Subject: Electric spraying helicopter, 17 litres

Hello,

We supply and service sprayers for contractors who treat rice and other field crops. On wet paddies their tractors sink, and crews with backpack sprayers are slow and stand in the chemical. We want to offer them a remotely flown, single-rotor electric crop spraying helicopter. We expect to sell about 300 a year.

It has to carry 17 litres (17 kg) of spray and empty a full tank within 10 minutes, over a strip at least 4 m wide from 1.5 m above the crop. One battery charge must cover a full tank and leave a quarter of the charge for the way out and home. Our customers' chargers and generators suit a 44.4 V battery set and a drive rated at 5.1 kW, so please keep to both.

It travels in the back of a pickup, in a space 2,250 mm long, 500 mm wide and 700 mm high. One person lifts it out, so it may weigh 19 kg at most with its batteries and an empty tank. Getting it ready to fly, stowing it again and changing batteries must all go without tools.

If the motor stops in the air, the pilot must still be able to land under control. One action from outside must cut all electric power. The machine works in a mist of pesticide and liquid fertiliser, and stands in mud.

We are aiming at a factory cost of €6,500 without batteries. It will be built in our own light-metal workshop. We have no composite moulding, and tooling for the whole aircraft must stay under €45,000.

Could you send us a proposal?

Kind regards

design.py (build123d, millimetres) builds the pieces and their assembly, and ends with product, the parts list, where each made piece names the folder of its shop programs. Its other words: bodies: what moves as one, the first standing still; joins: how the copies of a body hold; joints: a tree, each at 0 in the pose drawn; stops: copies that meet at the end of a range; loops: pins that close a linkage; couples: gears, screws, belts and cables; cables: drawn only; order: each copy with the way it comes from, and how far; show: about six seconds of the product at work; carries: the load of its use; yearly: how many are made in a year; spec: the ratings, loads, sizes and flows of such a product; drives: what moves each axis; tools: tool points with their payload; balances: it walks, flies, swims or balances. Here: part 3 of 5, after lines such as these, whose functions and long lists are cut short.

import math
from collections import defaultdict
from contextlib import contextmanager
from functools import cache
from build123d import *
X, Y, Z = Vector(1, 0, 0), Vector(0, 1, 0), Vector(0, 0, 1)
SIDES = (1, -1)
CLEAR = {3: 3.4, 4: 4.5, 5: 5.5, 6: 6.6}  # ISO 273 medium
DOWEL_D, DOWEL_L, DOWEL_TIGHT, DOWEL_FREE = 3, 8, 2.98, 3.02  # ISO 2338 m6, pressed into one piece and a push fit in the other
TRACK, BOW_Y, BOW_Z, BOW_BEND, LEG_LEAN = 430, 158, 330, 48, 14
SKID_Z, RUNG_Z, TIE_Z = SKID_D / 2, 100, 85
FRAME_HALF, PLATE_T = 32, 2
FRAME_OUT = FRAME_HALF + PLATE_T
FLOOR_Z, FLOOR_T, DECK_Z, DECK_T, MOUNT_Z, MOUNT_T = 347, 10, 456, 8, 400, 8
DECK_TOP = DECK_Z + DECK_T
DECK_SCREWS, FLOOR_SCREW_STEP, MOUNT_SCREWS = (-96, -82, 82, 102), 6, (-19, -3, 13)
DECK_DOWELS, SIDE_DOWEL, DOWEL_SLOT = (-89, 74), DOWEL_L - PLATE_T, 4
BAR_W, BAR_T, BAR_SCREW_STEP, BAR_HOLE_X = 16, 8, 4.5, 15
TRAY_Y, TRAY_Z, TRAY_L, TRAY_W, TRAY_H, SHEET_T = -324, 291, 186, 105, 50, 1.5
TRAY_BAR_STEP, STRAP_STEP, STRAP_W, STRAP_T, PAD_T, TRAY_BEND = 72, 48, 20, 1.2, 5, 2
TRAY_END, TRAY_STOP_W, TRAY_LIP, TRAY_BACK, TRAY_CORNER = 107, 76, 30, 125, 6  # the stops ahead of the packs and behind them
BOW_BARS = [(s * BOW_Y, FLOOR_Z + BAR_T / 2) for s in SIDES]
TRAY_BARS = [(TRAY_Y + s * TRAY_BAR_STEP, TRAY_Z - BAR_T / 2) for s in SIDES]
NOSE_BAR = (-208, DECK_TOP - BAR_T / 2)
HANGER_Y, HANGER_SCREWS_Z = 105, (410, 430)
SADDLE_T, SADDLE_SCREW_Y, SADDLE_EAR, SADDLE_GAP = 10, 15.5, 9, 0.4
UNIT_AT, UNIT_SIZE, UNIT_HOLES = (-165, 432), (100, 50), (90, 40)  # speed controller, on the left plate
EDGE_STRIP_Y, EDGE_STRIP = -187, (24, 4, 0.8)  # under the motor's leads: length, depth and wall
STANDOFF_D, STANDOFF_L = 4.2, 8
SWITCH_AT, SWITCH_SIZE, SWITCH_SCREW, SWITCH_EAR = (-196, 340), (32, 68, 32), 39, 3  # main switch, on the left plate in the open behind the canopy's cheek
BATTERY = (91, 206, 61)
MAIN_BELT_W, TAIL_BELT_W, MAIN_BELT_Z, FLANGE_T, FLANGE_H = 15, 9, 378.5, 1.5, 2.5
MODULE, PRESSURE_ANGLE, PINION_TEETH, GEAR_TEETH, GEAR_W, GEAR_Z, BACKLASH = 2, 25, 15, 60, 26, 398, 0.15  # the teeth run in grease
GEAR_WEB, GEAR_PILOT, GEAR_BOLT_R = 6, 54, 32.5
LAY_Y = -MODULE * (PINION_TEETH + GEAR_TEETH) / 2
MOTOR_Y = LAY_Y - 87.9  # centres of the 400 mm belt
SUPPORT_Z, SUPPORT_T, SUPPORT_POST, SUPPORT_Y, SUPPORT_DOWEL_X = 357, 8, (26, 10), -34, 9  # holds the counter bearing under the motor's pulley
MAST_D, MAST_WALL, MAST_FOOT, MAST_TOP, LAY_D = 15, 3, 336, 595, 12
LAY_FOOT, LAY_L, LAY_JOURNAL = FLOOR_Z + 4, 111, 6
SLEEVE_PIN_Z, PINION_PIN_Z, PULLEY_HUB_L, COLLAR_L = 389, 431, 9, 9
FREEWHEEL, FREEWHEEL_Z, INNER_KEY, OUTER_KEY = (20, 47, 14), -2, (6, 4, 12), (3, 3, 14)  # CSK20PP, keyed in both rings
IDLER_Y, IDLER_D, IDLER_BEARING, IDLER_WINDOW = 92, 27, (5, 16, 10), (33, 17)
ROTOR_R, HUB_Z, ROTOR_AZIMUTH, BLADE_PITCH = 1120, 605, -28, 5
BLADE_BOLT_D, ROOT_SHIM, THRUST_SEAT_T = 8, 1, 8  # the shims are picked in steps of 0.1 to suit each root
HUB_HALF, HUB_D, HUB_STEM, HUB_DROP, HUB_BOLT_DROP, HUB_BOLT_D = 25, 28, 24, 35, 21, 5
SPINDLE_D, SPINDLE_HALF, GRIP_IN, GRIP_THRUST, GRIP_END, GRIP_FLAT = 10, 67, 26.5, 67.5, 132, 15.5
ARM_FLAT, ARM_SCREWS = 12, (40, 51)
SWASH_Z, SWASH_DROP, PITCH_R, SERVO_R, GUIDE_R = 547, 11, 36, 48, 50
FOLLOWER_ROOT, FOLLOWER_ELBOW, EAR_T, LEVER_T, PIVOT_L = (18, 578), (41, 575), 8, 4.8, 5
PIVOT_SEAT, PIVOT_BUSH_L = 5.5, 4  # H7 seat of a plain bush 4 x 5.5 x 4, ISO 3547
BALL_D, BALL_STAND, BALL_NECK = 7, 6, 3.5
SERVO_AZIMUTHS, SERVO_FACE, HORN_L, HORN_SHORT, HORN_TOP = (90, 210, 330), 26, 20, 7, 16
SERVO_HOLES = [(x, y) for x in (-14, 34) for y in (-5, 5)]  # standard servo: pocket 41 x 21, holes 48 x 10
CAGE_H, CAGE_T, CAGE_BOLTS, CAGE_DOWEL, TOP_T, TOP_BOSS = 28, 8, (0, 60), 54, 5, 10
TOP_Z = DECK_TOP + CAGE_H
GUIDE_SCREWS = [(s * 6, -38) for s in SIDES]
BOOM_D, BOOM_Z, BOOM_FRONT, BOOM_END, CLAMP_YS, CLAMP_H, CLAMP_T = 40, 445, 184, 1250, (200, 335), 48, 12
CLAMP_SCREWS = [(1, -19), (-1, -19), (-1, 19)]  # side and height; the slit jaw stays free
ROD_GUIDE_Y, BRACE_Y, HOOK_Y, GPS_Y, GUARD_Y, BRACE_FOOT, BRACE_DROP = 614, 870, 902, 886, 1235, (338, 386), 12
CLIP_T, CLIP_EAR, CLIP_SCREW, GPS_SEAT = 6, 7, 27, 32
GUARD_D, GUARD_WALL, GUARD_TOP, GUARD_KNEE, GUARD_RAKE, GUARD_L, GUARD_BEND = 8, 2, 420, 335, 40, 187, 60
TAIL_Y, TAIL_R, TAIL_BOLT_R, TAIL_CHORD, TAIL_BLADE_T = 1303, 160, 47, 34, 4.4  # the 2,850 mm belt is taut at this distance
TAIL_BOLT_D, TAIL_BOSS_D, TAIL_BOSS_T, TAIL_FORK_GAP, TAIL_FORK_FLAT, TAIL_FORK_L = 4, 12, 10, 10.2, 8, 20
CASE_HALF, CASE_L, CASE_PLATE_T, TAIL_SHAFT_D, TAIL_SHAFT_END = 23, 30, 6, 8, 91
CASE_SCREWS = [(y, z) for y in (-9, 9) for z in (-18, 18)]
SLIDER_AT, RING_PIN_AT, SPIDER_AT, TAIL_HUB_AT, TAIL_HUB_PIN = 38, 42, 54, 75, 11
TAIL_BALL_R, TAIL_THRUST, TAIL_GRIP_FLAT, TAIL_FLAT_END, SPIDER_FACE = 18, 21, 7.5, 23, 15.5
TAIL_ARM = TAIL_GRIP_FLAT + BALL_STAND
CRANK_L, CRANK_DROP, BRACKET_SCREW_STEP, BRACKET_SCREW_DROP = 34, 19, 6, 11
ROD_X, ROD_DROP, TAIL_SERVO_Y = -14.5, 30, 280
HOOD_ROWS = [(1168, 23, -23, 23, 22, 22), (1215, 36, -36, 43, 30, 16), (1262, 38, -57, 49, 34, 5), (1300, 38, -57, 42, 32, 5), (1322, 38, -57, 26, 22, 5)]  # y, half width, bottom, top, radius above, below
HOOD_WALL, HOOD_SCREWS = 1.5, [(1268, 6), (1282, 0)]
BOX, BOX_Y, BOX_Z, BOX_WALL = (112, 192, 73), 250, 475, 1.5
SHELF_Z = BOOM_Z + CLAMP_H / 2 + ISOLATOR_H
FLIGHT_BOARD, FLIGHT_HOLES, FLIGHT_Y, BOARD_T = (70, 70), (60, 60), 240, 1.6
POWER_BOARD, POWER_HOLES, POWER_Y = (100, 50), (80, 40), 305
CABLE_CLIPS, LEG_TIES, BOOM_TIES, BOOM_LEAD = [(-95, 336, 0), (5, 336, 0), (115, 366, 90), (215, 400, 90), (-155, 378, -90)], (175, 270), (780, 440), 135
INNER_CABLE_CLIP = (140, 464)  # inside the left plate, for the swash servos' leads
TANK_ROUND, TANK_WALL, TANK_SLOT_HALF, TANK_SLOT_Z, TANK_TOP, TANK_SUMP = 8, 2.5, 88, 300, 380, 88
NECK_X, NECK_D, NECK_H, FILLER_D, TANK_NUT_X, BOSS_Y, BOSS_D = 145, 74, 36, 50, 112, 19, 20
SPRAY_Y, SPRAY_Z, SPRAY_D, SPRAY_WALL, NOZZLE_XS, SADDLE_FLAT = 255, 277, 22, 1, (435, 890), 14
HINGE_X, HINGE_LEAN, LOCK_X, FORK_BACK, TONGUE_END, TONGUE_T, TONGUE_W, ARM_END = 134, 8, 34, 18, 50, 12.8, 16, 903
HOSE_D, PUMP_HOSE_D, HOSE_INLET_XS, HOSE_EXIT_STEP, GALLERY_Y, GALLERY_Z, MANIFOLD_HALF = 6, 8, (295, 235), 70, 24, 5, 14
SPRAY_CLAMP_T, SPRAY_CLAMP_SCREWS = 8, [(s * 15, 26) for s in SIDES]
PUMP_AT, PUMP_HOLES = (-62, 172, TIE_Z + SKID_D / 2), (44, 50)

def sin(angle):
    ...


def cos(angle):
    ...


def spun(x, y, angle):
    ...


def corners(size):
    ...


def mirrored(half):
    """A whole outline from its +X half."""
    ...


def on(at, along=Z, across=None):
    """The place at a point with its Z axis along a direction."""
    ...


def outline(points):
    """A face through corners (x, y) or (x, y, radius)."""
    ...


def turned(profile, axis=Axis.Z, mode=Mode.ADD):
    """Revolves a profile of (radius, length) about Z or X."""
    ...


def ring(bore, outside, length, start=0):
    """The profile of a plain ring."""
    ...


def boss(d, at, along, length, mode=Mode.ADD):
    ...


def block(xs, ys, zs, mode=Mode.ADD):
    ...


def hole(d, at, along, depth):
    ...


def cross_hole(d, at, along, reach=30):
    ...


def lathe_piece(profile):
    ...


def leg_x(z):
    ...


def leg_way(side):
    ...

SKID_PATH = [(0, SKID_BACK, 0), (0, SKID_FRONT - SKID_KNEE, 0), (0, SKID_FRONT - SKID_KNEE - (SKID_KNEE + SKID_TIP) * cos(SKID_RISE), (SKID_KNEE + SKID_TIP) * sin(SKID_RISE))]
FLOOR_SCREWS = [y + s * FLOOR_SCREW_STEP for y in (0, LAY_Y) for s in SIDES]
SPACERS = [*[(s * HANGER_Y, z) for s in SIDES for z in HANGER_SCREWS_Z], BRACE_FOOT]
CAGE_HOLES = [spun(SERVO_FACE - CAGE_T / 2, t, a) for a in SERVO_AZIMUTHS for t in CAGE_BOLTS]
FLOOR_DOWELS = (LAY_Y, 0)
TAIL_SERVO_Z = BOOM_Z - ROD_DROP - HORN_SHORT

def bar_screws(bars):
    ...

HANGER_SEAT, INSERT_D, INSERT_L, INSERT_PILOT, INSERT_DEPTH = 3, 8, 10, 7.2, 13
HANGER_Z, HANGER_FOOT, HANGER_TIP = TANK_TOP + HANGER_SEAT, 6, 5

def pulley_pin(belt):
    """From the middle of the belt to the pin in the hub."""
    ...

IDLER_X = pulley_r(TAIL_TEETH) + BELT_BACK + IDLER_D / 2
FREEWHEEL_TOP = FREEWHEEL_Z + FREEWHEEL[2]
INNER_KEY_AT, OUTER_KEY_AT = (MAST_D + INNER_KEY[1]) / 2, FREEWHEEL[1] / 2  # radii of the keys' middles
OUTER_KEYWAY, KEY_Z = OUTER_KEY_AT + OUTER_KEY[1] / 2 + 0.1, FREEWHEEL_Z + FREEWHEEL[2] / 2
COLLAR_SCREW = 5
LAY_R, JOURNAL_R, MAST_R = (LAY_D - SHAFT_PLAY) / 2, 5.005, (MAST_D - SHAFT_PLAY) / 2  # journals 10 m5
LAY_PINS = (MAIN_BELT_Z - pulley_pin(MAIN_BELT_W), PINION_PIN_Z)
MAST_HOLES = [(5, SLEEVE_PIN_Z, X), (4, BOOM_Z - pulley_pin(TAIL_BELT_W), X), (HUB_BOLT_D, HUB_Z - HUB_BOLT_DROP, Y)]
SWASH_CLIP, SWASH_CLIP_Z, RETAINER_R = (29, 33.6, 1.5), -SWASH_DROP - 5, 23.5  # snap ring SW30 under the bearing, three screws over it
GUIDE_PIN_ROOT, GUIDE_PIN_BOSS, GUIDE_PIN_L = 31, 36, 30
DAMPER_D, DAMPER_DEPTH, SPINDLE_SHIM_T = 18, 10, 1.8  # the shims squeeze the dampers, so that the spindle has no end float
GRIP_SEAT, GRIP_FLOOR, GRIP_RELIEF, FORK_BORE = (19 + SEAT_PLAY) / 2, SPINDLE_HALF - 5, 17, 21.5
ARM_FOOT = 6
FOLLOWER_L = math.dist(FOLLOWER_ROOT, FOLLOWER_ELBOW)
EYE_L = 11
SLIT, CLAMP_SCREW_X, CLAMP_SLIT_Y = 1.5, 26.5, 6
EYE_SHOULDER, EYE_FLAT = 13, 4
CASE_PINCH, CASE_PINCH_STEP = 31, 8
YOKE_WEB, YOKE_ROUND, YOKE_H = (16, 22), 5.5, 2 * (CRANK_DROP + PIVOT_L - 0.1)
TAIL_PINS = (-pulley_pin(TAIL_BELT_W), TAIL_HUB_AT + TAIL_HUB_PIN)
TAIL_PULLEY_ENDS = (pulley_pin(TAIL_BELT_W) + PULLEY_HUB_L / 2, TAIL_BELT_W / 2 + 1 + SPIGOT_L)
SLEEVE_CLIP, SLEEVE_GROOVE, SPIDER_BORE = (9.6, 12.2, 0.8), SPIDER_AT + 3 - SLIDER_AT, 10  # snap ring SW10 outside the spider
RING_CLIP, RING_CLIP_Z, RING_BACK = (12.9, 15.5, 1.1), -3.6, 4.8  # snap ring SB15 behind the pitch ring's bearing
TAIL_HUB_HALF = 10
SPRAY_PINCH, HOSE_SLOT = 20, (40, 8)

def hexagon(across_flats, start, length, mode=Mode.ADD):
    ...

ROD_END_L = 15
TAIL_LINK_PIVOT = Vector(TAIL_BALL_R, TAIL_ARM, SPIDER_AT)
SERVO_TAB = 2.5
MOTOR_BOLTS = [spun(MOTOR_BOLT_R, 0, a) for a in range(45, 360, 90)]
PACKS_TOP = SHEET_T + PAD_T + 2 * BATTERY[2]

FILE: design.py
def make_long_strap():
    """Lengthwise round both packs, the tray's stops and its cross bars, over the other two straps."""
    with BuildPart() as strap:
        for t, mode in ((STRAP_T, Mode.ADD), (0, Mode.SUBTRACT)):
            foot = [(TRAY_BAR_STEP + BAR_W / 2, -BAR_T - t), (TRAY_END + t, -t, 2 + t)]
            top = [(BATTERY[1] / 2 + t, PACKS_TOP + t), (STRAP_STEP + STRAP_W / 2, PACKS_TOP + STRAP_T + t)]
            rear, front = ([*foot, (TRAY_END + t, stop), *top] for stop in (TRAY_BACK, TRAY_LIP))
            extrude(Plane.YZ * outline([*rear, *[(-y, *more) for y, *more in reversed(front)]]), STRAP_W / 2, both=True, mode=mode)
    return strap.part


def make_speed_controller():
    with BuildPart() as controller:
        with BuildSketch():
            RectangleRounded(*UNIT_SIZE, 4)
            with Locations(*corners(UNIT_HOLES)):
                Circle(CLEAR[3] / 2, mode=Mode.SUBTRACT)
        extrude(amount=2)
        block((-40, 40), (-25, 25), (0, 22))
        with Locations((0, 0, 26)), GridLocations(1, 6, 1, 9):
            Box(80, 2, 8)
    return controller.part


PLUG, PLUG_NOSE, PLUG_STEP, PLUG_POLE = (28, 14, 22), 10, 1.5, 7  # keyed two-pole plug with 8 mm contacts
PACK_SOCKETS = [on((-SWITCH_SIZE[0] / 2, -s * 16.5, 21.5), -X, Y) for s in SIDES]
ARMING_SOCKET = on((4, -14, SWITCH_SIZE[2]), Z, Y)


def plug_face(inset):
    """Two cut corners key it."""
    w, h = (size / 2 - inset for size in PLUG[:2])
    return outline(mirrored([(w, -h), (w, h - 3), (w - 3, h)]))


def make_power_switch():
    with BuildPart() as switch:
        with BuildSketch():
            RectangleRounded(*SWITCH_SIZE[:2], 2)
        extrude(amount=SWITCH_SIZE[2])
        with BuildSketch():
            SlotCenterToCenter(2 * SWITCH_SCREW, 12, rotation=90)
            with Locations(*[(0, s * SWITCH_SCREW) for s in SIDES]):
                Circle(CLEAR[3] / 2, mode=Mode.SUBTRACT)
        extrude(amount=SWITCH_EAR)
        for place in (*PACK_SOCKETS, ARMING_SOCKET):
            extrude(place * plug_face(PLUG_STEP), -PLUG_NOSE, mode=Mode.SUBTRACT)
    return switch.part


def make_plug(grip=False):
    with BuildPart() as plug:
        extrude(plug_face(0), PLUG[2])
        extrude(plug_face(PLUG_STEP + (0.1 if grip else -0.02)), -PLUG_NOSE)
        if grip:
            extrude(Plane.XY.offset(PLUG[2]) * plug_face(-2), 3)
    return plug.part


def make_satellite_receiver():
    return lathe_piece([(0, 0), (33, 0, 2), (33, 14, 6), (0, 14)])


def make_filler_cap():
    with BuildPart() as cap:
        turned([(NECK_D / 2, 4), (40.5, 4), (40.5, NECK_H + 4, 2), (1, NECK_H + 4), (1, NECK_H), (NECK_D / 2, NECK_H)])
        with Locations((0, 0, 30)), PolarLocations(41.5, 24):
            Cylinder(2, 36, mode=Mode.SUBTRACT)
    return cap.part


HOSE_TAIL = 9


def hose_tail(hose, end, along):
    """A barbed spigot for a hose with a 1 mm wall, inside the union nut that clamps it."""
    r, back = hose / 2 - 1, 2 - HOSE_TAIL
    section = [(r - 0.5, -HOSE_TAIL), (r + 2.3, -HOSE_TAIL), (r + 2.3, 0), (r + 1.05, 0), (r + 1.05, back), (r, back), (r, -4), (r + 0.4, -3), (r - 0.1, 0), (r - 0.5, 0)]
    revolve(on(end, along) * (Plane.XZ * outline(section)), Axis(end, along))


def make_strainer():
    with BuildPart() as strainer:
        turned([(4, 10), (6, 10), (6, 0), (13, 0), (13, -22, 4), (0, -22), (0, -16), (4, -16)])
        boss(8, (0, -10, -11), -Y, 14 - HOSE_TAIL)
        hole(5, (0, 0, -11), -Y, 24)
        hose_tail(PUMP_HOSE_D, (0, -24, -11), -Y)
    return strainer.part


def make_level_sensor():
    return lathe_piece([(0, 17), (4, 13), (6, 13), (6, 0), (9, 0), (9, -6), (4, -10), (0, -10)])


PUMP_AXIS, PUMP_FOOT = 25, 4
PUMP_INLET, PUMP_OUTLET = (74, 0, PUMP_AXIS), (48, 34, PUMP_AXIS)


def make_pump():
    with BuildPart() as pump:
        with BuildSketch():
            RectangleRounded(PUMP_HOLES[0] + 12, PUMP_HOLES[1] + 12, 5)
            with Locations(*corners(PUMP_HOLES)):
                Circle(CLEAR[4] / 2, mode=Mode.SUBTRACT)
        extrude(amount=PUMP_FOOT)
        block((-20, 20), (-10, 10), (0, 12))
        boss(38, (-45, 0, PUMP_AXIS), X, 80)
        with BuildSketch(Plane.YZ.offset(30)):
            with Locations((0, PUMP_AXIS)):
                RectangleRounded(44, 44, 10)
        extrude(amount=32)
        for end, along in ((PUMP_INLET, X), (PUMP_OUTLET, Y)):
            boss(8, Vector(end) - along * HOSE_TAIL, -along, 3)
            hose_tail(PUMP_HOSE_D, end, along)
    return pump.part


NOZZLE_CAP_Z, ELBOW_Z, ELBOW_RISE, ELBOW_L = -51, SADDLE_FLAT + 9, 40, 16
NOZZLE_SEAL = (3.2, 5.8, 2.4, SADDLE_FLAT + 4.8)  # squeezed to 2 between the stem's end and the floor of the elbow


def make_nozzle_body():
    """Its origin is on the boom's axis; the hollow M6 stem passes through the tube."""
    with BuildPart() as body:
        turned([(0, SADDLE_FLAT + 5), (3, SADDLE_FLAT + 5), (3, -SADDLE_FLAT), (9, -SADDLE_FLAT), (9, -20), (7, -22), (7, -30), (9, -32), (9, NOZZLE_CAP_Z - 10), (0, NOZZLE_CAP_Z - 10)])
        boss(16, (0, 0, -37), -Y, 16)
        boss(25, (0, -14, -37), -Y, 16)  # anti-drip diaphragm valve
        cross_hole(3, (0, 0, 0), Z, 80)
    return body.part


def make_nozzle_cap():
    with BuildPart() as cap:
        turned([(9, 0), (13, 0, 1), (13, -16), (10, -19), (10, -25), (5, -26), (4, -30), (0.6, -30), (1.5, -10), (9, -10)])
        for s in SIDES:
            with Locations((s * 14, 0, -8)):
                Box(5, 4, 14)
        block((-6, 6), (-0.5, 0.5), (-31, -28), Mode.SUBTRACT)
    return cap.part


def make_hose_elbow():
    way = Vector(-cos(ELBOW_RISE), 0, sin(ELBOW_RISE))
    with BuildPart() as elbow:
        hexagon(10, SADDLE_FLAT, 13)
        boss(HOSE_D, (0, 0, ELBOW_Z), way, ELBOW_L - HOSE_TAIL + 1)
        hose_tail(HOSE_D, Z * ELBOW_Z + way * ELBOW_L, way)
        hole(6, (0, 0, SADDLE_FLAT), Z, 7)
        hole(3.2, (0, 0, SADDLE_FLAT), Z, 10)
        hole(2.8, (0, 0, ELBOW_Z), way, ELBOW_L)
    return elbow.part


BARB_L = 12


def make_hose_barb(hose):
    with BuildPart() as barb:
        boss(5, (0, 0, 0), -Z, 5)
        hexagon(7, 0, BARB_L - HOSE_TAIL)
        cross_hole(3.2, (0, 0, 0), Z)
        hose_tail(hose, (0, 0, BARB_L), Z)
    return barb.part


def make_slot_grommet():
    r = SPRAY_D / 2
    with BuildPart() as grommet:
        for inner, outer, grow in ((r - SPRAY_WALL - 0.4, r + 0.4, 0), (r, r + 0.7, 2.4)):
            with BuildPart():
                turned(ring(2 * inner, 2 * outer, 60, -30), Axis.X)
                with BuildSketch():
                    SlotOverall(*[size + grow for size in HOSE_SLOT])
                    SlotOverall(*[size - 1.4 for size in HOSE_SLOT], mode=Mode.SUBTRACT)
                extrude(amount=SPRAY_D, mode=Mode.INTERSECT)
    return grommet.part


def make_edge_strip():  # keeps the motor's leads off the side plate's cut edge
    length, depth, wall = EDGE_STRIP
    inner, outer = PLATE_T / 2, PLATE_T / 2 + wall
    with BuildPart() as strip:
        extrude(Plane.XZ * outline(mirrored([(inner, 0), (inner, -depth), (outer, -depth), (outer, wall, wall)])), length / 2, both=True)
    return strip.part


CLIP_EYE, TIE_EYE = 6, 2.2


def make_cable_clip():
    with BuildPart() as clip:
        block((-7, 7), (-7, 7), (0, 1.5))
        with BuildSketch(Plane.YZ):
            with Locations((0, CLIP_EYE)):
                RectangleRounded(14, 11, 3)
                RectangleRounded(11.6, 8.6, 1.8, mode=Mode.SUBTRACT)
        extrude(amount=3, both=True)
    return clip.part


def make_cable_tie(tube):  # the lead lies on its +X side
    r, lean = tube / 2, math.degrees(math.acos((tube / 2 - TIE_EYE) / (tube / 2 + TIE_EYE)))
    with BuildPart() as tie:
        with BuildSketch():
            for t, mode in ((0.9, Mode.ADD), (0, Mode.SUBTRACT)):
                (ax, ay), (bx, by) = spun(r + t, 0, lean), spun(TIE_EYE + t, 0, lean)
                Circle(r + t, mode=mode)
                add(outline([(ax, ay), (ax, -ay), (r + TIE_EYE + bx, -by), (r + TIE_EYE + bx, by)]), mode=mode)
                with Locations((r + TIE_EYE, 0)):
                    Circle(TIE_EYE + t, mode=mode)
        extrude(amount=1.75, both=True)
    return tie.part


def make_lock_pin():
    return lathe_piece([(0, -30), (2.2, -30), (3, -29), (3, 0), (5, 0), (4, 10), (9, 13), (9, 18, 2), (3, 18), (3, 21), (0, 21)])


# ---------------------------------------------------------------- how it goes together

PLACES, BODIES, JOINS, ORDER, OPEN_GROUPS = defaultdict(list), defaultdict(list, frame=[]), [], [], []
JOINTS, LOOPS, COUPLES, DRIVES, STOPS = [], [], [], [], []
FLIP = Rot(180, 0, 0)
# Every screw in a metal thread without a lock nut or jam nut, except the thumb screws, goes in with medium threadlocker.


def point(place, at=(0, 0, 0)):
    return [round(v, 4) for v in (place * Pos(at)).position]


def way(place, along=Z):
    return [round(v, 6) for v in (place * Pos(along)).position - place.position]


def copy(piece, place, body="frame"):
    PLACES[piece].append(place)
    BODIES[body].append(name := f"{piece}-{len(PLACES[piece])}")
    return name


def step(names, along=None, travel=40, **words):
    moves = {"from": list(along), "travel": travel} if along is not None else {}
    (OPEN_GROUPS[-1] if OPEN_GROUPS else ORDER).append({"put": [names] if isinstance(names, str) else list(names), **moves, **words})


def fit(piece, place, along=Z, travel=40, body="frame", **joins):
    """Adds a copy that comes in along one of its own axes, with its joins."""
    name = copy(piece, place, body)
    step(name, way(place, along) if (OPEN_GROUPS[-1] if OPEN_GROUPS else ORDER) else None, travel)
    JOINS.extend([name, other, kind] for kind, others in joins.items() for other in ([others] if isinstance(others, str) else others))
    return name


def fit_all(piece, places, body="frame", travel=None):
    """Screws and nuts: those that come in the same way make one step."""
    rows = defaultdict(list)
    for place in places:
        rows[tuple(way(place))].append(copy(piece, place, body))
    for along, names in rows.items():
        step(names, along, travel or float(piece.rpartition("x")[2]) + 1)
    return [name for names in rows.values() for name in names]


@contextmanager
def group(name, along=None, travel=60, **words):
    OPEN_GROUPS.append(steps := [])
    yield
    OPEN_GROUPS.pop()
    (OPEN_GROUPS[-1] if OPEN_GROUPS else ORDER).append({"group": name, "steps": steps})
    step("@" + name, along, travel, **words)


def bearing(kind, place, housing, inner_body, outer_body="frame", travel=20):
    inner, outer = copy(kind + " inner", place, inner_body), copy(kind + " outer", place, outer_body)
    step([inner, outer], way(place), travel)
    JOINS.append([outer, housing, "glue"])  # retaining compound
    return inner


def joint(name, kind, carrier, place, along=Z, travel=None, moves=None, **words):
    JOINTS.append({"name": name, "type": kind, "on": carrier, "moves": moves or name, "at": point(place), "axis": way(place, along), **({"range": travel} if travel else {}), **words})


def facing(ball, target):
    """A rod end on its ball, with its shank toward the target."""
    shank, bolt = (Vector(target) - ball.position).normalized(), Vector(way(ball))
    return on(ball.position, bolt - shank * bolt.dot(shank), shank)


def rod_end(ball, ball_body, target, body):
    place = facing(ball, target)
    fit("Jam nut", place * on((ROD_END_L, 0, 0), X), -Z, 12, body)
    step([copy("Rod end", place, body), copy("Link ball", ball, ball_body)], way(place, -X), 10)


def ball_link(name, first, first_body, second, second_body):
    """A link with a rod end at each end, screwed to two bodies."""
    middle = on((first.position + second.position) / 2, second.position - first.position)
    with group(name, (Vector(way(first)) + Vector(way(second))).normalized(), 12):
        fit("Link rod", middle * Pos(0, 0, LINK_ROD_L / 2), body=name)
        rod_end(first, first_body, second.position, name)
        rod_end(second, second_body, first.position, name)
    close_link(name, first, first_body, second, second_body)


def close_link(name, first, first_body, second, second_body, first_screw="Screw M3x16"):
    fit_all(first_screw, [first * Pos(0, 0, BALL_NECK)], first_body)
    fit_all("Screw M3x16", [second * Pos(0, 0, BALL_NECK)], second_body)
    joint(name, "ball", first_body, first, travel=[-15, 15])
    LOOPS.append({"between": [name, second_body], "type": "ball", "at": point(second), "axis": way(second)})


def servo(name, place, travel, piece, rated, peak, speed, along=Z):
    case, output = copy(piece + " case", place), copy(piece + " output", place, name)
    step([case, output], way(place, along), 40)
    joint(name, "hinge", "frame", place * Pos(0, 0, 7), -Z, travel)
    DRIVES.append({"joint": name, "by": [case, output], "rated": rated, "peak": peak, "speed": speed})
    return output


def on_plate(side, y, z, proud=0):
    """On the outer face of a side plate."""
    return on((side * (FRAME_OUT + proud), y, z), X * side, Y)


def on_boom(y):
    return on((0, y, BOOM_Z), -Y, X)


def dowel(face, piece, depth=DOWEL_L / 2):
    fit("Pin 3x8", face * Pos(0, 0, -depth), Z, 10, press=piece)


def pivot_bush(inner_face, lever, body):
    """Pressed into a lever's eye from outside, until it is flush."""
    fit("Pivot bush", inner_face * Pos(0, 0, LEVER_T - PIVOT_BUSH_L), Z, 6, body, press=lever)


def side_dowels(piece, ys, z):
    for s in SIDES:
        for y in ys:
            dowel(on_plate(s, y, z, -PLATE_T), piece, SIDE_DOWEL)


def side_plate(side):
    place = on((FRAME_HALF if side > 0 else -FRAME_OUT, 0, 0), X, Y)
    if side < 0:
        fit("Side plate", place, -Z, 80)
    else:
        with group("side plate left", X, 80):
            plate = fit("Side plate", place)
            for y, z in corners(UNIT_HOLES):
                fit("Standoff", on_plate(side, UNIT_AT[0] + y, UNIT_AT[1] + z, -PLATE_T), -Z, 10, press=plate)
    fit_all("Screw M3x8", [*[on_plate(side, y, DECK_Z + DECK_T / 2) for y in DECK_SCREWS], *[on_plate(side, y, FLOOR_Z + FLOOR_T / 2) for y in FLOOR_SCREWS]])


LINK_ROD_L, GRIP_BOLT_L = 42, 16
ROTOR = Rot(0, 0, ROTOR_AZIMUTH)
LAY = Pos(0, LAY_Y, 0) * Rot(0, 0, 90 + 180 / PINION_TEETH - ROTOR_AZIMUTH * GEAR_TEETH / PINION_TEETH)
MOTOR, HEAD, SWASH = Pos(0, MOTOR_Y, MOUNT_Z + MOUNT_T), Pos(0, 0, HUB_Z) * ROTOR, Pos(0, 0, SWASH_Z) * ROTOR
TAIL = on((0, TAIL_Y, BOOM_Z), -X, -Y)
TAIL_ROTOR = TAIL * Rot(0, 0, -20)

# Transmission, built up from the lower block; each belt is dropped over its shaft before the deck shuts it in
lower = fit("Lower block", Pos(0, 0, FLOOR_Z))
side_dowels(lower, FLOOR_DOWELS, FLOOR_Z + FLOOR_T / 2)
bearing("Bearing 6902", Pos(0, 0, FLOOR_Z + 7) * FLIP, lower, "rotor")
with group("layshaft", Z, 20):
    layshaft = fit("Layshaft", Pos(0, 0, LAY_FOOT) * LAY, body="layshaft")
    fit("Layshaft pulley", Pos(0, 0, MAIN_BELT_Z) * LAY, -Z, 50, "layshaft")
    fit("Pinion", Pos(0, 0, GEAR_Z) * LAY, Z, 70, "layshaft")
    for z, wheel in zip(LAY_PINS, ("Layshaft pulley-1", "Pinion-1")):
        fit("Spring pin 4x20", LAY * on((-10, 0, z), X), Z, 25, "layshaft", press=[layshaft, wheel])
    for place, housing in ((Pos(0, LAY_Y, LAY_FOOT + LAY_JOURNAL) * FLIP, lower), (Pos(0, LAY_Y, DECK_Z), "Deck-1")):
        JOINS.append([bearing("Bearing 6900", place, housing, "layshaft"), layshaft, "press"])
step(copy("Main belt", Pos(0, LAY_Y, MAIN_BELT_Z)), in_place="threaded")
with group("mast", Z, 100):
    mast = fit("Mast", Pos(0, 0, MAST_FOOT) * ROTOR, body="rotor")
    with group("main gear", -Z, 100):
        gear = Pos(0, 0, GEAR_Z) * ROTOR
        gear_hub = fit("Gear hub", gear, body="main gear")
        sprags = [copy("Freewheel " + race, gear * Pos(0, 0, FREEWHEEL_Z), body) for race, body in (("outer", "main gear"), ("inner", "rotor"))]
        step(sprags, Z)
        fit("Key 3x3x14", gear * Pos(OUTER_KEY_AT, 0, KEY_Z), body="main gear", glue=gear_hub)
        with group("freewheel sleeve", -Z):
            sleeve = fit("Freewheel sleeve", gear, body="rotor")
            fit("Key 6x4x12", gear * Pos(INNER_KEY_AT, 0, KEY_Z), X, body="rotor")
        JOINS += [[race, mate, "press"] for race, mate in zip(sprags, (gear_hub, sleeve))]
        for piece, mate in (("Snap ring 47", gear_hub), ("Snap ring 20", sleeve)):
            fit(piece, gear * Pos(0, 0, FREEWHEEL_TOP), Z, 10, "rotor" if mate == sleeve else "main gear", snap=mate)
        fit("Main gear", gear, body="main gear")
        fit_all("Screw M4x12", [gear * Pos(*spun(GEAR_BOLT_R, 0, a), GEAR_WEB) for a in range(0, 360, 60)], "main gear")
    fit("Spring pin 5x24", ROTOR * on((-12, 0, SLEEVE_PIN_Z), X), Z, 30, "rotor", press=[mast, sleeve])
    drive_pulley = fit("Tail drive pulley", Pos(0, 0, BOOM_Z) * ROTOR, Z, 170, "rotor")
    fit("Spring pin 4x20", ROTOR * on((-10, 0, MAST_HOLES[1][1]), X), Z, 25, "rotor", press=[mast, drive_pulley])
collar = Pos(0, 0, FLOOR_Z) * ROTOR * FLIP
lift_collar = fit("Mast collar", collar, body="rotor")
fit("Spring pin 4x26", collar * on((0, -13, COLLAR_SCREW), Y), Z, 30, "rotor", press=[mast, lift_collar])
step(copy("Tail belt", Pos(0, 0, BOOM_Z)), in_place="threaded")
with group("deck", Z, 170):
    deck = fit("Deck", Pos(0, 0, DECK_Z))
    side_dowels(deck, DECK_DOWELS, DECK_Z + DECK_T / 2)
for s, name in zip(SIDES, ("left idler", "right idler")):
    idler = Pos(s * IDLER_X, IDLER_Y, BOOM_Z + 5) * FLIP
    with group(name, X * s, 40):
        roller = fit("Idler roller", Pos(s * IDLER_X, IDLER_Y, BOOM_Z), body=name)
        bearing("Idler", idler, roller, "frame", name)
        fit("Idler spacer", idler * FLIP)
    fit_all("Screw M5x25", [idler * Pos(0, 0, IDLER_BEARING[2])])
    joint(name, "hinge", "frame", idler * Pos(0, 0, 5))
    COUPLES.append({"follows": name, "drive": "main rotor", "between": [roller, drive_pulley], "belt": "Tail belt-1", "crossed": True})
joint("main rotor", "hinge", "frame", Pos(0, 0, TOP_Z + 6), -Z, moves="main gear")
joint("freewheel", "hinge", "main gear", gear * Pos(0, 0, KEY_Z), -Z, moves="rotor", holds_by=sprags)  # it locks under power, and lets the rotor overrun in autorotation
joint("layshaft", "hinge", "frame", Pos(0, LAY_Y, LAY_FOOT + 3), -Z)
joint("motor", "hinge", "frame", MOTOR * Pos(0, 0, 10), -Z)

# Servo cage and upper mast bearing
HORN_BALLS = {}
for a, name in zip(SERVO_AZIMUTHS, ("rear servo", "right servo", "left servo")):
    seat_place = Rot(0, 0, a) * on((SERVO_FACE, HORN_L, DECK_TOP + CAGE_H / 2), X, Y)
    with group(name, Z, 140):
        mount = fit("Servo mount", seat_place)
        for s in SIDES:
            dowel(seat_place * on((CAGE_DOWEL - HORN_L, s * CAGE_H / 2, -CAGE_T / 2), Y * s), mount)
        output = servo(name, seat_place, [-36, 36], "Swash servo", 1.5, 3.5, 600)
        fit_all("Button screw M3x8", [seat_place * Pos(x, y, SERVO_TAB) for x, y in SERVO_HOLES])
        fit("Servo horn", seat_place * Rot(0, 0, 180), body=name, press=output)
        fit_all("Button screw M3x6", [seat_place * Pos(0, 0, HORN_TOP)], name)
    HORN_BALLS[name] = seat_place * Pos(-HORN_L, 0, HORN_TOP + BALL_STAND)
with group("top block", Z, 120):
    top_block = fit("Top block", Pos(0, 0, TOP_Z))
    bearing("Bearing 6902", Pos(0, 0, TOP_Z + TOP_BOSS - 7), top_block, "rotor")
fit_all("Screw M3x40", [Pos(x, y, TOP_Z + TOP_T) for x, y in CAGE_HOLES])
collar = Pos(0, 0, TOP_Z + TOP_BOSS) * ROTOR
fit("Mast collar", collar, Z, 100, "rotor")
fit_all("Set screw M4x6", [collar * on((MAST_R + 6, 0, COLLAR_SCREW), X)], "rotor")

# Frame: right plate, everything between the plates, left plate
side_plate(-1)
with group("motor", path=[[0, 7, 0], [0, 0, 120]]):  # down into the slack belt, then forward
    fit("Motor mount", Pos(0, MOTOR_Y, MOUNT_Z))
    step([copy("Motor stator", MOTOR), copy("Motor rotor", MOTOR, "motor")], Z, 50)
    fit_all("Button screw M4x16", [Pos(x, MOTOR_Y + y, MOUNT_Z) * FLIP for x, y in MOTOR_BOLTS])
    pulley = Pos(0, MOTOR_Y, MAIN_BELT_Z) * FLIP
    with group("motor pulley", -Z, 40):
        motor_pulley = fit("Motor pulley", pulley, body="motor", glue="Motor rotor-1")  # retaining compound over the whole bore
        fit("Motor flange", pulley * Pos(0, 0, MAIN_BELT_W / 2 + 1), body="motor", press=motor_pulley)
    fit_all("Set screw M4x6", [pulley * on((2.5 + 6, 0, -pulley_pin(MAIN_BELT_W)), X)], "motor")
with group("motor support", -Z, 80):
    support = fit("Motor support", Pos(0, MOTOR_Y, SUPPORT_Z))
    race = bearing("Bearing 626", Pos(0, MOTOR_Y, SUPPORT_Z + SUPPORT_T - 6), support, "motor", travel=50)
    JOINS.append([race, "Motor rotor-1", "glue"])  # retaining compound
    for s in SIDES:
        dowel(Pos(s * SUPPORT_DOWEL_X, MOTOR_Y + SUPPORT_Y, MOUNT_Z), support)
fit_all("Screw M5x16", [MOTOR * Pos(0, SUPPORT_Y, 0)])
for y, z in [*BOW_BARS, *TRAY_BARS, NOSE_BAR]:
    fit("Cross bar", Pos(0, y, z), X, 70)
fit_all("Frame spacer", [on((-FRAME_HALF, y, z), X) for y, z in SPACERS], travel=70)
BELT_END = TAIL_Y + 40  # clamps, boom and fittings are slid on over the belt
boom_clamps = [fit("Boom clamp", on_boom(y), -Z, BELT_END - y) for y in CLAMP_YS]
side_plate(1)
fit_all("Screw M3x8", [*[on_plate(s, MOTOR_Y + y, MOUNT_Z + MOUNT_T / 2) for s in SIDES for y in MOUNT_SCREWS],
                       *[on_plate(s, y, z) for s in SIDES for y, z in bar_screws([*TRAY_BARS, NOSE_BAR])],
                       *[on_plate(s, y, BOOM_Z + z) for y in CLAMP_YS for s, z in CLAMP_SCREWS]])
fit("Base plate", Pos(0, 0, FLOOR_Z - SHEET_T), -Z, 80)
fit_all("Button screw M3x6", [Pos(x, y, FLOOR_Z - SHEET_T) * FLIP for x, y in corners((2 * BAR_HOLE_X, 2 * BOW_Y))])
BOW_SEATS = [on((s * FRAME_OUT, y, BOW_Z), X * s, Y * s) for s in SIDES for y, _ in BOW_BARS]
saddles = fit_all("Bow saddle", BOW_SEATS, travel=20)
fit_all("Screw M3x20", [on_plate(s, y, z, SADDLE_T) for s in SIDES for y, z in bar_screws(BOW_BARS)])

for x, y in corners((2 * FRAME_OUT, 2 * HANGER_Y)):
    fit("Tank hanger", on((x, y, HANGER_Z), Y * -x, X * x), X)
fit_all("Screw M4x16", [on_plate(s, y, z, HANGER_FOOT) for s in SIDES for y, z in SPACERS[:-1]])
for s, clips in zip(SIDES, (CABLE_CLIPS, CABLE_CLIPS[3:4])):  # they keep the leads clear of the wheels
    for y, z, turn in clips:
        fit("Cable clip", on_plate(s, y, z) * Rot(0, 0, turn), Z, 15, glue=f"Side plate-{1 + (s > 0)}")
fit("Cable clip", on_plate(1, *INNER_CABLE_CLIP, -PLATE_T) * FLIP, Z, 15, glue="Side plate-2")

# Swashplate
OUTER = Pos(0, 0, SWASH_Z - SWASH_DROP)
ROLLER = OUTER * on((0, -GUIDE_R - PLATE_T / 2, 0), -Y)
fit("Swash guide", Pos(0, -GUIDE_R, TOP_Z + TOP_T))
fit_all("Button screw M3x6", [Pos(x, y, TOP_Z + TOP_T + PLATE_T) for x, y in GUIDE_SCREWS])
with group("swashplate", Z, 80):
    outer_ring = fit("Swash outer", OUTER, body="outer ring")
    race = bearing("Bearing 6806", OUTER * Pos(0, 0, -3.5), outer_ring, "inner ring", "outer ring")
    retainers = [OUTER * Pos(*spun(RETAINER_R, 0, a), 3.5) for a in SERVO_AZIMUTHS]
    fit_all("Washer M3", retainers, "outer ring", 5)
    fit_all("Button screw M3x6", [place * Pos(0, 0, 0.5) for place in retainers], "outer ring")
    with group("guide screw", -Y, 20):
        fit("Guide screw", OUTER * on((0, -GUIDE_PIN_ROOT - GUIDE_PIN_L, 0), -Y), body="outer ring")
        fit("Guide roller", ROLLER, -Z, body="guide roller")
    inner_ring = fit("Swash inner", SWASH, body="inner ring", glue=race)
    fit("Snap ring 30", SWASH * Pos(0, 0, SWASH_CLIP_Z), -Z, 10, "inner ring", snap=inner_ring)
    step([copy("Swash ball", SWASH, "swash ball"), race := copy("Swash race", SWASH, "inner ring")], Z)
    JOINS.append([race, inner_ring, "glue"])
joint("collective", "slide", "rotor", SWASH, travel=[-7, 7], moves="swash ball")
joint("cyclic", "ball", "swash ball", SWASH, travel={"tilt": [-9.5, 9.5], "lean": [-9.5, 9.5], "turn": [-1, 1]}, moves="inner ring")
joint("outer ring", "hinge", "inner ring", OUTER)
joint("guide roller", "slide", "outer ring", ROLLER, travel=[-2.8, 2.8])
LOOPS.append({"between": ["frame", "guide roller"], "type": "slot", "at": point(ROLLER), "axis": [0, 1, 0], "along": [0, 0, 1]})
for a, (name, ball) in zip(SERVO_AZIMUTHS, HORN_BALLS.items()):
    ball_link(name + " link", ball, name, OUTER * Rot(0, 0, a) * on((SERVO_R, 0, 0), X), "outer ring")

# Rotor head
GRIPS = {f"grip {n}": HEAD * Rot(0, 0, a) * Rot(-BLADE_PITCH, 0, 0) for n, a in ((1, 0), (2, 180))}
with group("rotor head", Z, 40):
    fit("Rotor hub", HEAD, body="rotor")
    fit_all("Damper", [HEAD * on((s * (HUB_HALF - DAMPER_DEPTH), 0, 0), X * s) for s in SIDES], "rotor", 15)
    fit("Spindle", HEAD * on((0, 0, 0), X), Z, 100, "rotor")
    for name, place in GRIPS.items():
        along = lambda x, out=X: place * on((x, 0, 0), out)
        fit("Spindle shim", along(GRIP_IN - SPINDLE_SHIM_T), Z, 50, "rotor")
        with group(name, way(place, X), 80):
            grip = fit("Blade grip", place, body=name)
            bearing("Bearing 6800", along(GRIP_IN + 5, -X), grip, "rotor", name)
            fit("Pitch arm", place, -Y, body=name)
            fit_all("Screw M3x12", [place * on((x, -ARM_FLAT - ARM_FOOT, 0), -Y) for x in ARM_SCREWS], name)
        bearing("Bearing 6800", along(GRIP_FLOOR), grip, "rotor", name, 80)
        fit("Thrust seat", along(GRIP_THRUST), Z, 80, name)
        step([copy("Needle washer", along(GRIP_THRUST + THRUST_SEAT_T), name), copy("Needle race", along(GRIP_THRUST + THRUST_SEAT_T + 2.75), "rotor")], way(place, X), 80)
        fit("Grip bolt", along(SPINDLE_HALF + GRIP_BOLT_L), Z, 90, "rotor")
        joint(name.replace("grip", "blade pitch"), "hinge", "rotor", along(GRIP_IN + 2.5), -Z, [-16.5, 16.5], name)  # 8 degrees of collective and 8 of cyclic, either way
fit_all("Hub bolt", [HEAD * on((0, HUB_STEM / 2, -HUB_BOLT_DROP), Y)], "rotor", 33)
fit_all("Lock nut M5", [HEAD * on((0, -HUB_STEM / 2, -HUB_BOLT_DROP), -Y)], "rotor", 10)
for n, a in ((1, 0), (2, 180)):
    half = ROTOR * Rot(0, 0, a)
    ball_link(f"pitch link {n}", GRIPS[f"grip {n}"] * on((0, -PITCH_R, 0), -X), f"grip {n}", half * on((0, -PITCH_R, SWASH_Z), -Y), "inner ring")
    root, elbow = (Vector(x, 0, z) for x, z in (FOLLOWER_ROOT, FOLLOWER_ELBOW))
    ball, arm, link = half * on((PITCH_R, 0, SWASH_Z), X), f"follower {n}", f"follower link {n}"
    eye = half * on(elbow, Y, Vector(PITCH_R, 0, SWASH_Z) - elbow)
    with group(link, way(half, Y), 12):
        fit("Follower eye", eye, body=link)
        fit_all("Stud M3x14", [eye * on((EYE_L + 8, 0, 0), X)], link)
        rod_end(ball, "inner ring", eye.position, link)
    fit_all("Screw M3x16", [ball * Pos(0, 0, BALL_NECK)], "inner ring")
    with group(arm, way(half, Y), 2):
        place = half * on(root, Y, elbow - root) * Pos(0, 0, EAR_T / 2 + 0.1)
        lever = fit("Follower arm", place, body=arm)
        for x in (0, FOLLOWER_L):
            pivot_bush(place * Pos(x, 0, 0), lever, arm)
    fit_all("Pivot screw", [half * on(root, Y) * Pos(0, 0, EAR_T / 2 + PIVOT_L)], "rotor", 12)
    fit_all("Pivot screw", [eye * Pos(0, 0, EAR_T / 2 + PIVOT_L)], link, 12)
    joint(arm, "hinge", "rotor", half * on(root + Y * 6, Y), travel=[-32, 32])
    joint(link, "hinge", arm, eye * Pos(0, 0, 6), travel=[-42, 42])
    LOOPS.append({"between": [link, "inner ring"], "type": "ball", "at": point(ball), "axis": way(ball)})

# Tail boom with its fittings, tail gear and rotor
CASE, CRANK = on_boom(GUARD_Y), Pos(-RING_PIN_AT, TAIL_Y - CRANK_L, BOOM_Z - CRANK_DROP)
BRACE_COLLAR = on_boom(BRACE_Y) * Rot(0, 0, 180)
out = lambda distance: TAIL_ROTOR * Pos(0, 0, distance)
boom = fit("Tail boom", on((0, BOOM_FRONT, BOOM_Z), Y), Z, BELT_END - BOOM_FRONT, clamp=boom_clamps)
fit_all("Screw M4x25", [on_boom(y) * on((CLAMP_SCREW_X, CLAMP_H / 2, 0), Y) for y in CLAMP_YS])
RING_SCREW = [on((CLIP_EAR, CLIP_SCREW, CLIP_T / 2), X)]
for piece, place, screws in (("Rod guide", on_boom(ROD_GUIDE_Y), RING_SCREW), ("Brace collar", BRACE_COLLAR, [on((-CLIP_EAR, CLIP_SCREW, 0), -X)]), ("Arm hooks", on_boom(HOOK_Y), RING_SCREW),
                             ("Tail case", CASE, [on((CLIP_EAR, CASE_PINCH, s * CASE_PINCH_STEP), X) for s in SIDES])):
    fit(piece, place, -Z, BELT_END - place.position.Y, clamp=boom)
    fit_all("Screw M3x14", [place * screw for screw in screws])
fit("Satellite receiver", Pos(0, GPS_Y, BOOM_Z + GPS_SEAT), glue="Brace collar-1")
fit("Tail guard", Pos(0, GUARD_Y, GUARD_TOP), -Z, glue="Tail case-1")
with group("left tail plate", X):
    plate = fit("Tail plate left", on((CASE_HALF, TAIL_Y, BOOM_Z), X, Y))
    bearing("Bearing 688", out(-CASE_HALF - 5), plate, "tail rotor")
with group("tail shaft", -X):
    tail_shaft = fit("Tail shaft", TAIL_ROTOR, body="tail rotor")
    with group("tail pulley", X):
        tail_pulley = fit("Tail pulley", TAIL_ROTOR, body="tail rotor")
        fit("Tail flange", out(TAIL_BELT_W / 2 + 1), body="tail rotor", press=tail_pulley)
    fit("Spring pin 3x16", out(TAIL_PINS[0]) * on((-8, 0, 0), X), Z, 20, "tail rotor", press=[tail_shaft, tail_pulley])
    fit("Short spacer", out(-CASE_HALF), -Z, body="tail rotor")
    fit("Long spacer", out(TAIL_PULLEY_ENDS[1]), Z, 90, "tail rotor")
with group("right tail plate", -X, 80):
    plate = fit("Tail plate right", on((-CASE_HALF, TAIL_Y, BOOM_Z), X, Y))
    bearing("Bearing 688", out(CASE_HALF + 5) * FLIP, plate, "tail rotor")
    fit("Crank bracket", CRANK, -X)
    fit_all("Screw M3x12", [on((-CASE_HALF, TAIL_Y - CRANK_L + s * BRACKET_SCREW_STEP, BOOM_Z - BRACKET_SCREW_DROP), X) for s in SIDES])
fit_all("Screw M3x12", [on((s * (CASE_HALF + CASE_PLATE_T), GUARD_Y + y, BOOM_Z + z), X * s) for s in SIDES for y, z in CASE_SCREWS])
with group("pitch slider", -X):
    pitch_ring = fit("Pitch ring", TAIL * Pos(0, 0, RING_PIN_AT), body="pitch ring")
    race = bearing("Bearing 6700", out(RING_PIN_AT + 1.5) * FLIP, pitch_ring, "tail slider", "pitch ring")
    fit("Snap ring 15", TAIL * Pos(0, 0, RING_PIN_AT + RING_CLIP_Z + 0.1), -Z, 10, "pitch ring", snap=pitch_ring)
    sleeve = fit("Pitch sleeve", out(SLIDER_AT), -Z, body="tail slider", glue=race)
    fit("Pitch spider", out(SPIDER_AT), body="tail slider", glue=sleeve)
    fit("Snap ring 10", out(SLIDER_AT + SLEEVE_GROOVE), Z, 10, "tail slider", snap=sleeve)
    with group("bellcrank", -Y, 40):
        place = CRANK * Pos(0, 0, 0.1 - PIVOT_L)
        lever = fit("Bellcrank", place, body="bellcrank")
        for z, outward in ((LEVER_T, -Z), (YOKE_H - LEVER_T, Z)):
            pivot_bush(place * on((0, 0, z), outward), lever, "bellcrank")
    fit_all("Pivot screw", [on((-RING_PIN_AT, TAIL_Y, BOOM_Z + s * (CRANK_DROP + PIVOT_L)), Z * s) for s in SIDES], "pitch ring", 12)
fit_all("Pivot screw", [CRANK * on((0, 0, CRANK_DROP + s * (CRANK_DROP + PIVOT_L)), Z * s) for s in SIDES], travel=12)
tail_hub = fit("Tail hub", out(TAIL_HUB_AT), body="tail rotor")
fit("Spring pin 3x16", out(TAIL_PINS[1]) * on((-8, 0, 0), X), Z, 20, "tail rotor", press=[tail_shaft, tail_hub])
joint("tail rotor", "hinge", "frame", out(CASE_HALF + 2.5))
joint("tail slider", "slide", "tail rotor", out(RING_PIN_AT), -Z, [-4.5, 4.7])
joint("pitch ring", "hinge", "tail slider", out(RING_PIN_AT))
joint("bellcrank", "hinge", "frame", CRANK * Pos(0, 0, -2.5), travel=[-8, 8])
LOOPS.append({"between": ["bellcrank", "pitch ring"], "type": "slot", "at": point(CRANK, (0, CRANK_L, -2.5)), "axis": [0, 0, 1], "along": [0, 1, 0]})
for n in range(1, 5):
    quarter, name, link = TAIL_ROTOR * Rot(0, 0, 90 * n), f"tail grip {n}", f"tail link {n}"
    place = quarter * Pos(0, 0, TAIL_HUB_AT) * Rot(-BLADE_PITCH, 0, 0)
    along = lambda x, out=X: place * on((x, 0, 0), out)
    with group(name, way(place, X), 20):
        grip = fit("Tail grip", place, body=name)
        bearing("Bearing MR105", along(14.5, -X), grip, "tail rotor", name)
        step([copy("Thrust washer 5", along(TAIL_THRUST), name), copy("Thrust race 5", along(TAIL_THRUST + 1), "tail rotor")], way(place, X))
        fit("Tail shim", along(TAIL_THRUST + 4), body="tail rotor")
        bearing("Bearing MR105", along(TAIL_THRUST + 4.5), grip, "tail rotor", name, 40)
        fit("Tail shim", along(TAIL_THRUST + 8.5), body="tail rotor")
        fit("Tail spindle", along(TAIL_HUB_HALF + 20), Z, 55, "tail rotor")
        fit("Tail shim", along(TAIL_HUB_HALF), -Z, body="tail rotor")
    ball = place * on((TAIL_BALL_R, TAIL_ARM, 0), Y)
    step([copy("Tail link", facing(ball, point(quarter, TAIL_LINK_PIVOT)), link), copy("Tail link ball", ball, name)], way(ball), 20)
    fit_all("Screw M3x14", [ball * Pos(0, 0, BALL_NECK)], name)
    fit_all("Pivot screw", [quarter * on(TAIL_LINK_PIVOT + X * (PIVOT_L / 2), X)], "tail slider", 12)
    fit("Tail blade", place * Pos(TAIL_BOLT_R, 0, 0) * FLIP, X, 20, name)
    fit_all("Tail blade bolt", [place * Pos(TAIL_BOLT_R, 0, TAIL_FORK_FLAT)], name, 23)
    fit_all("Lock nut M4", [place * Pos(TAIL_BOLT_R, 0, -TAIL_FORK_FLAT) * FLIP], name, 8)
    joint(f"tail pitch {n}", "hinge", "tail rotor", along(12.5), -Z, [-22, 22], name)
    joint(link, "hinge", "tail slider", quarter * on(TAIL_LINK_PIVOT, X), travel=[-5, 5])
    LOOPS.append({"between": [link, name], "type": "ball", "at": point(ball), "axis": way(ball)})

# Tail servo and pushrod
TAIL_SERVO = on((-FRAME_OUT - SERVO_TAB, TAIL_SERVO_Y, TAIL_SERVO_Z), X, -Y)
ROD_FRONT, ROD_REAR = on((ROD_X, TAIL_SERVO_Y, BOOM_Z - ROD_DROP), X), CRANK * Pos(RING_PIN_AT + ROD_X, 0, 0.1 - PIVOT_L - BALL_STAND) * FLIP
PUSHROD_L = TAIL_Y - CRANK_L - TAIL_SERVO_Y - 2 * (ROD_END_L + 3)
output = servo("tail servo", TAIL_SERVO, [-32.3, 32.3], "Tail servo", 0.8, 2.0, 1200, -Z)
fit_all("Nut plate", [TAIL_SERVO * Pos(x, 0, SERVO_TAB + PLATE_T) for x, _ in SERVO_HOLES[::2]], travel=12)
fit_all("Screw M3x10", [TAIL_SERVO * Pos(x, y, 0) * FLIP for x, y in SERVO_HOLES])
fit("Servo horn", TAIL_SERVO * Rot(0, 0, -90), Z, 4, "tail servo", press=output)
fit_all("Button screw M3x6", [TAIL_SERVO * Pos(0, 0, HORN_TOP)], "tail servo")
rod = on((ROD_FRONT.position + ROD_REAR.position) / 2, ROD_REAR.position - ROD_FRONT.position)
with group("pushrod", way(rod), 400):
    pushrod = fit("Pushrod", rod * Pos(0, 0, -PUSHROD_L / 2), body="pushrod")
    for end in (rod, rod * FLIP):
        fit("Link rod", end * Pos(0, 0, PUSHROD_L / 2 + 10), body="pushrod", glue=pushrod)
rod_end(ROD_FRONT, "tail servo", ROD_REAR.position, "pushrod")
rod_end(ROD_REAR, "bellcrank", ROD_FRONT.position, "pushrod")
close_link("pushrod", ROD_FRONT, "tail servo", ROD_REAR, "bellcrank", "Screw M3x14")

fit("Tail hood", Pos(0, TAIL_Y, BOOM_Z), Vector(cos(32), 0, sin(32)), 110)
fit_all("Screw M3x14", [on((HOOD_ROWS[2][1], y, BOOM_Z + z), X) for y, z in HOOD_SCREWS])

# Boom braces
BRACE_RUN = Vector(0, BRACE_Y - BRACE_FOOT[0], BOOM_Z - BRACE_DROP - BRACE_FOOT[1])
BRACE_L = BRACE_RUN.length - 2 * EYE_SHOULDER
for s, name in zip(SIDES, ("left brace", "right brace")):
    foot = on((s * (FRAME_OUT + EYE_FLAT), *BRACE_FOOT), BRACE_RUN, X * s)
    eyes = (foot, foot * Pos(0, 0, BRACE_RUN.length) * FLIP)
    with group(name, X * s):
        tube = fit("Brace tube", foot * Pos(0, 0, EYE_SHOULDER))
        for eye in eyes:
            fit("Brace eye", eye, -Z, glue=tube)
    fit_all("Screw M4x16", [eye * on((EYE_FLAT, 0, 0), X) for eye in eyes])

# Tank
TANK_NUTS = [Pos(x, y, TANK_TOP) for x, y in corners((2 * TANK_NUT_X, 2 * HANGER_Y))]
STRAINER = Pos(0, -BOSS_Y, TANK_SUMP - 10) * Rot(0, 0, 130)
with group("tank", -Z, 160):
    tank = fit("Tank", Pos(0, 0, 0))
    for s in SIDES:
        fit("Tank boss", Pos(0, s * BOSS_Y, TANK_SUMP), -Z, weld=tank)
        fit("Filler neck", Pos(s * NECK_X, 0, TANK_TOP), weld=tank)
    for place in TANK_NUTS:
        fit("Hanger boss", place, weld=tank)
    fit_all("Threaded insert", [place * Pos(0, 0, HANGER_SEAT) for place in TANK_NUTS], travel=12)
    fit("Strainer", STRAINER, -Z)
    fit("Level sensor", Pos(0, BOSS_Y, TANK_SUMP - 10), -Z)
    fit_all("Filler cap", [Pos(s * NECK_X, 0, TANK_TOP) for s in SIDES], travel=40)
fit_all("Screw M5x16", [place * Pos(0, 0, HANGER_SEAT + HANGER_TIP) for place in TANK_NUTS])

# Landing gear, TIG-welded in a jig, and the pump on it
PUMP = Pos(*PUMP_AT) * Pos(0, 0, PLATE_T)
with group("landing gear", -Z, 330):
    skids = [fit("Skid", Pos(TRACK / 2, 0, SKID_Z))]
    bows = [fit("Leg bow", Pos(0, BOW_Y, 0), weld=skids)]
    skids.append(fit("Skid", Pos(-TRACK / 2, 0, SKID_Z), -Z, weld=bows))
    tie = fit("Rear tie", Pos(0, BOW_Y, TIE_Z), -Z, 40, weld=bows)
    rungs = [fit("Rung", on((s * leg_x(RUNG_Z), 0, RUNG_Z), leg_way(s), Y), -X, 20, weld=bows) for s in SIDES]
    bows.insert(1, fit("Leg bow", Pos(0, -BOW_Y, 0), -Y, 20, weld=[*skids, *rungs]))
    fit("Pump plate", Pos(*PUMP_AT), weld=tie)
    for s, skid in zip(SIDES, skids):
        for end in (SKID_PATH[0], SKID_PATH[2]):
            fit("Skid plug", Pos(s * TRACK / 2, 0, SKID_Z) * on(end, Vector(end) - Vector(SKID_PATH[1])), press=skid)
    fit("Pump", PUMP)
    for x, y in corners(PUMP_HOLES):
        fit("Screw M4x12", PUMP * Pos(x, y, PUMP_FOOT), Z, 60)
    fit_all("Lock nut M4", [PUMP * Pos(x, y, -PLATE_T) * FLIP for x, y in corners(PUMP_HOLES)], travel=8)
for place, saddle in zip(BOW_SEATS, saddles):
    step(cap := copy("Bow cap", place), path=[[0, 0, -10], [0, math.copysign(40, place.position.Y), 0]])
    JOINS.extend([half, bows[place.position.Y < 0], "clamp"] for half in (cap, saddle))
    for s in SIDES:
        fit("Screw M4x16", place * on((s * SADDLE_SCREW_Y, SADDLE_EAR, SADDLE_T / 2), Y), Z, 17)


# Spray boom
def nozzle(place, body, elbow_turn=0):
    step([copy("Nozzle body", place, body), copy("Nozzle cap", place * Pos(0, 0, NOZZLE_CAP_Z), body)], -Z)
    fit("Nozzle seal", place, Z, 10, body)
    fit("Hose elbow", place * Rot(0, 0, elbow_turn), Z, 10, body)


SPRAY = Pos(0, SPRAY_Y, SPRAY_Z)
HINGES = {s: SPRAY * Pos(s * HINGE_X, 0, 0) * Rot(HINGE_LEAN, 0, 0) for s in SIDES}
with group("spray centre", -Z, 60):
    centre_tube = fit("Centre tube", SPRAY)
    fit("Manifold", SPRAY, X, 140)
    nozzle(SPRAY, "frame", 90)
    fit_all("Hose barb", [*[SPRAY * on((s * MANIFOLD_HALF, GALLERY_Y, z * GALLERY_Z), X * s) for s in SIDES for z in SIDES],
                          SPRAY * Pos(0, GALLERY_Y, SADDLE_FLAT)], travel=8)
    fit("Inlet barb", SPRAY * Pos(0, GALLERY_Y, -SADDLE_FLAT) * FLIP, Z, 8)
    for s in SIDES:
        place = SPRAY * on((s * (FRAME_HALF - SPRAY_CLAMP_T / 2), 0, 0), X, Y)
        fit("Spray clamp", place, Z * s, 110, clamp=centre_tube)
        fit_all("Screw M3x14", [place * on((CLIP_EAR, -SPRAY_PINCH, 0), X)])
        fit("Hinge fork", HINGES[s] * Rot(0, 90 - 90 * s, 0), X, glue=centre_tube)
fit_all("Screw M3x10", [on_plate(s, SPRAY_Y + y, SPRAY_Z + z) for s in SIDES for y, z in SPRAY_CLAMP_SCREWS])
ARM_FOLD = 96
for n, (s, side) in enumerate(zip(SIDES, ("left", "right")), 1):
    name, hinge, lock = f"{side} spray arm", HINGES[s], HINGES[s] * Pos(s * LOCK_X, 0, SPRAY_D / 2)
    with group(name, X * s):
        arm = fit(f"Spray arm {side}", SPRAY, body=name)
        tongue = fit("Hinge tongue", hinge * Rot(0, 90 - 90 * s, 0), -X, body=name, glue=arm)
        for x, outward in [*[(x - HOSE_EXIT_STEP, Z) for x in NOZZLE_XS], *[(x, Y) for x in HOSE_INLET_XS]]:
            fit("Slot grommet", SPRAY * on((s * x, 0, 0), outward, X), Z, 15, name, glue=arm)
        for piece, x in zip(("Nozzle saddle", "Tip cap"), NOZZLE_XS):
            fit(piece, SPRAY * Pos(s * x, 0, 0) * Rot(0, 0, 90 - 90 * s), X, ARM_END - x + 20, name)
            nozzle(SPRAY * Pos(s * x, 0, 0), name, 90 - 90 * s)
    fit_all("Screw M6x30", [hinge * Pos(0, 0, SPRAY_D / 2)])
    fit_all("Lock nut M6", [hinge * Pos(0, 0, -SPRAY_D / 2) * FLIP], travel=12)
    pin = fit("Lock pin", lock, Z, 32, f"{side} lock pin")
    joint(f"{side} lock pin", "slide", "frame", lock, travel=[0, 32], comes_out=True)
    joint(name, "hinge", "frame", hinge, Z * s, [0, ARM_FOLD], after={f"{side} lock pin": 32}, holds_by=[pin, tongue])
    STOPS.extend([{"joint": name, "at": 0, "between": [tongue, f"Hinge fork-{n}"]}, {"joint": name, "at": ARM_FOLD, "between": [arm, "Arm hooks-1"]}])

# Electrics
CONTROLLER, SWITCH, SHELF = on_plate(1, *UNIT_AT, STANDOFF_L - PLATE_T), on_plate(1, *SWITCH_AT), Pos(0, BOX_Y, SHELF_Z)
FLIGHT, POWER = Pos(0, FLIGHT_Y, SHELF_Z + STANDOFF_L), Pos(0, POWER_Y, SHELF_Z + STANDOFF_L) * Rot(0, 0, 180)
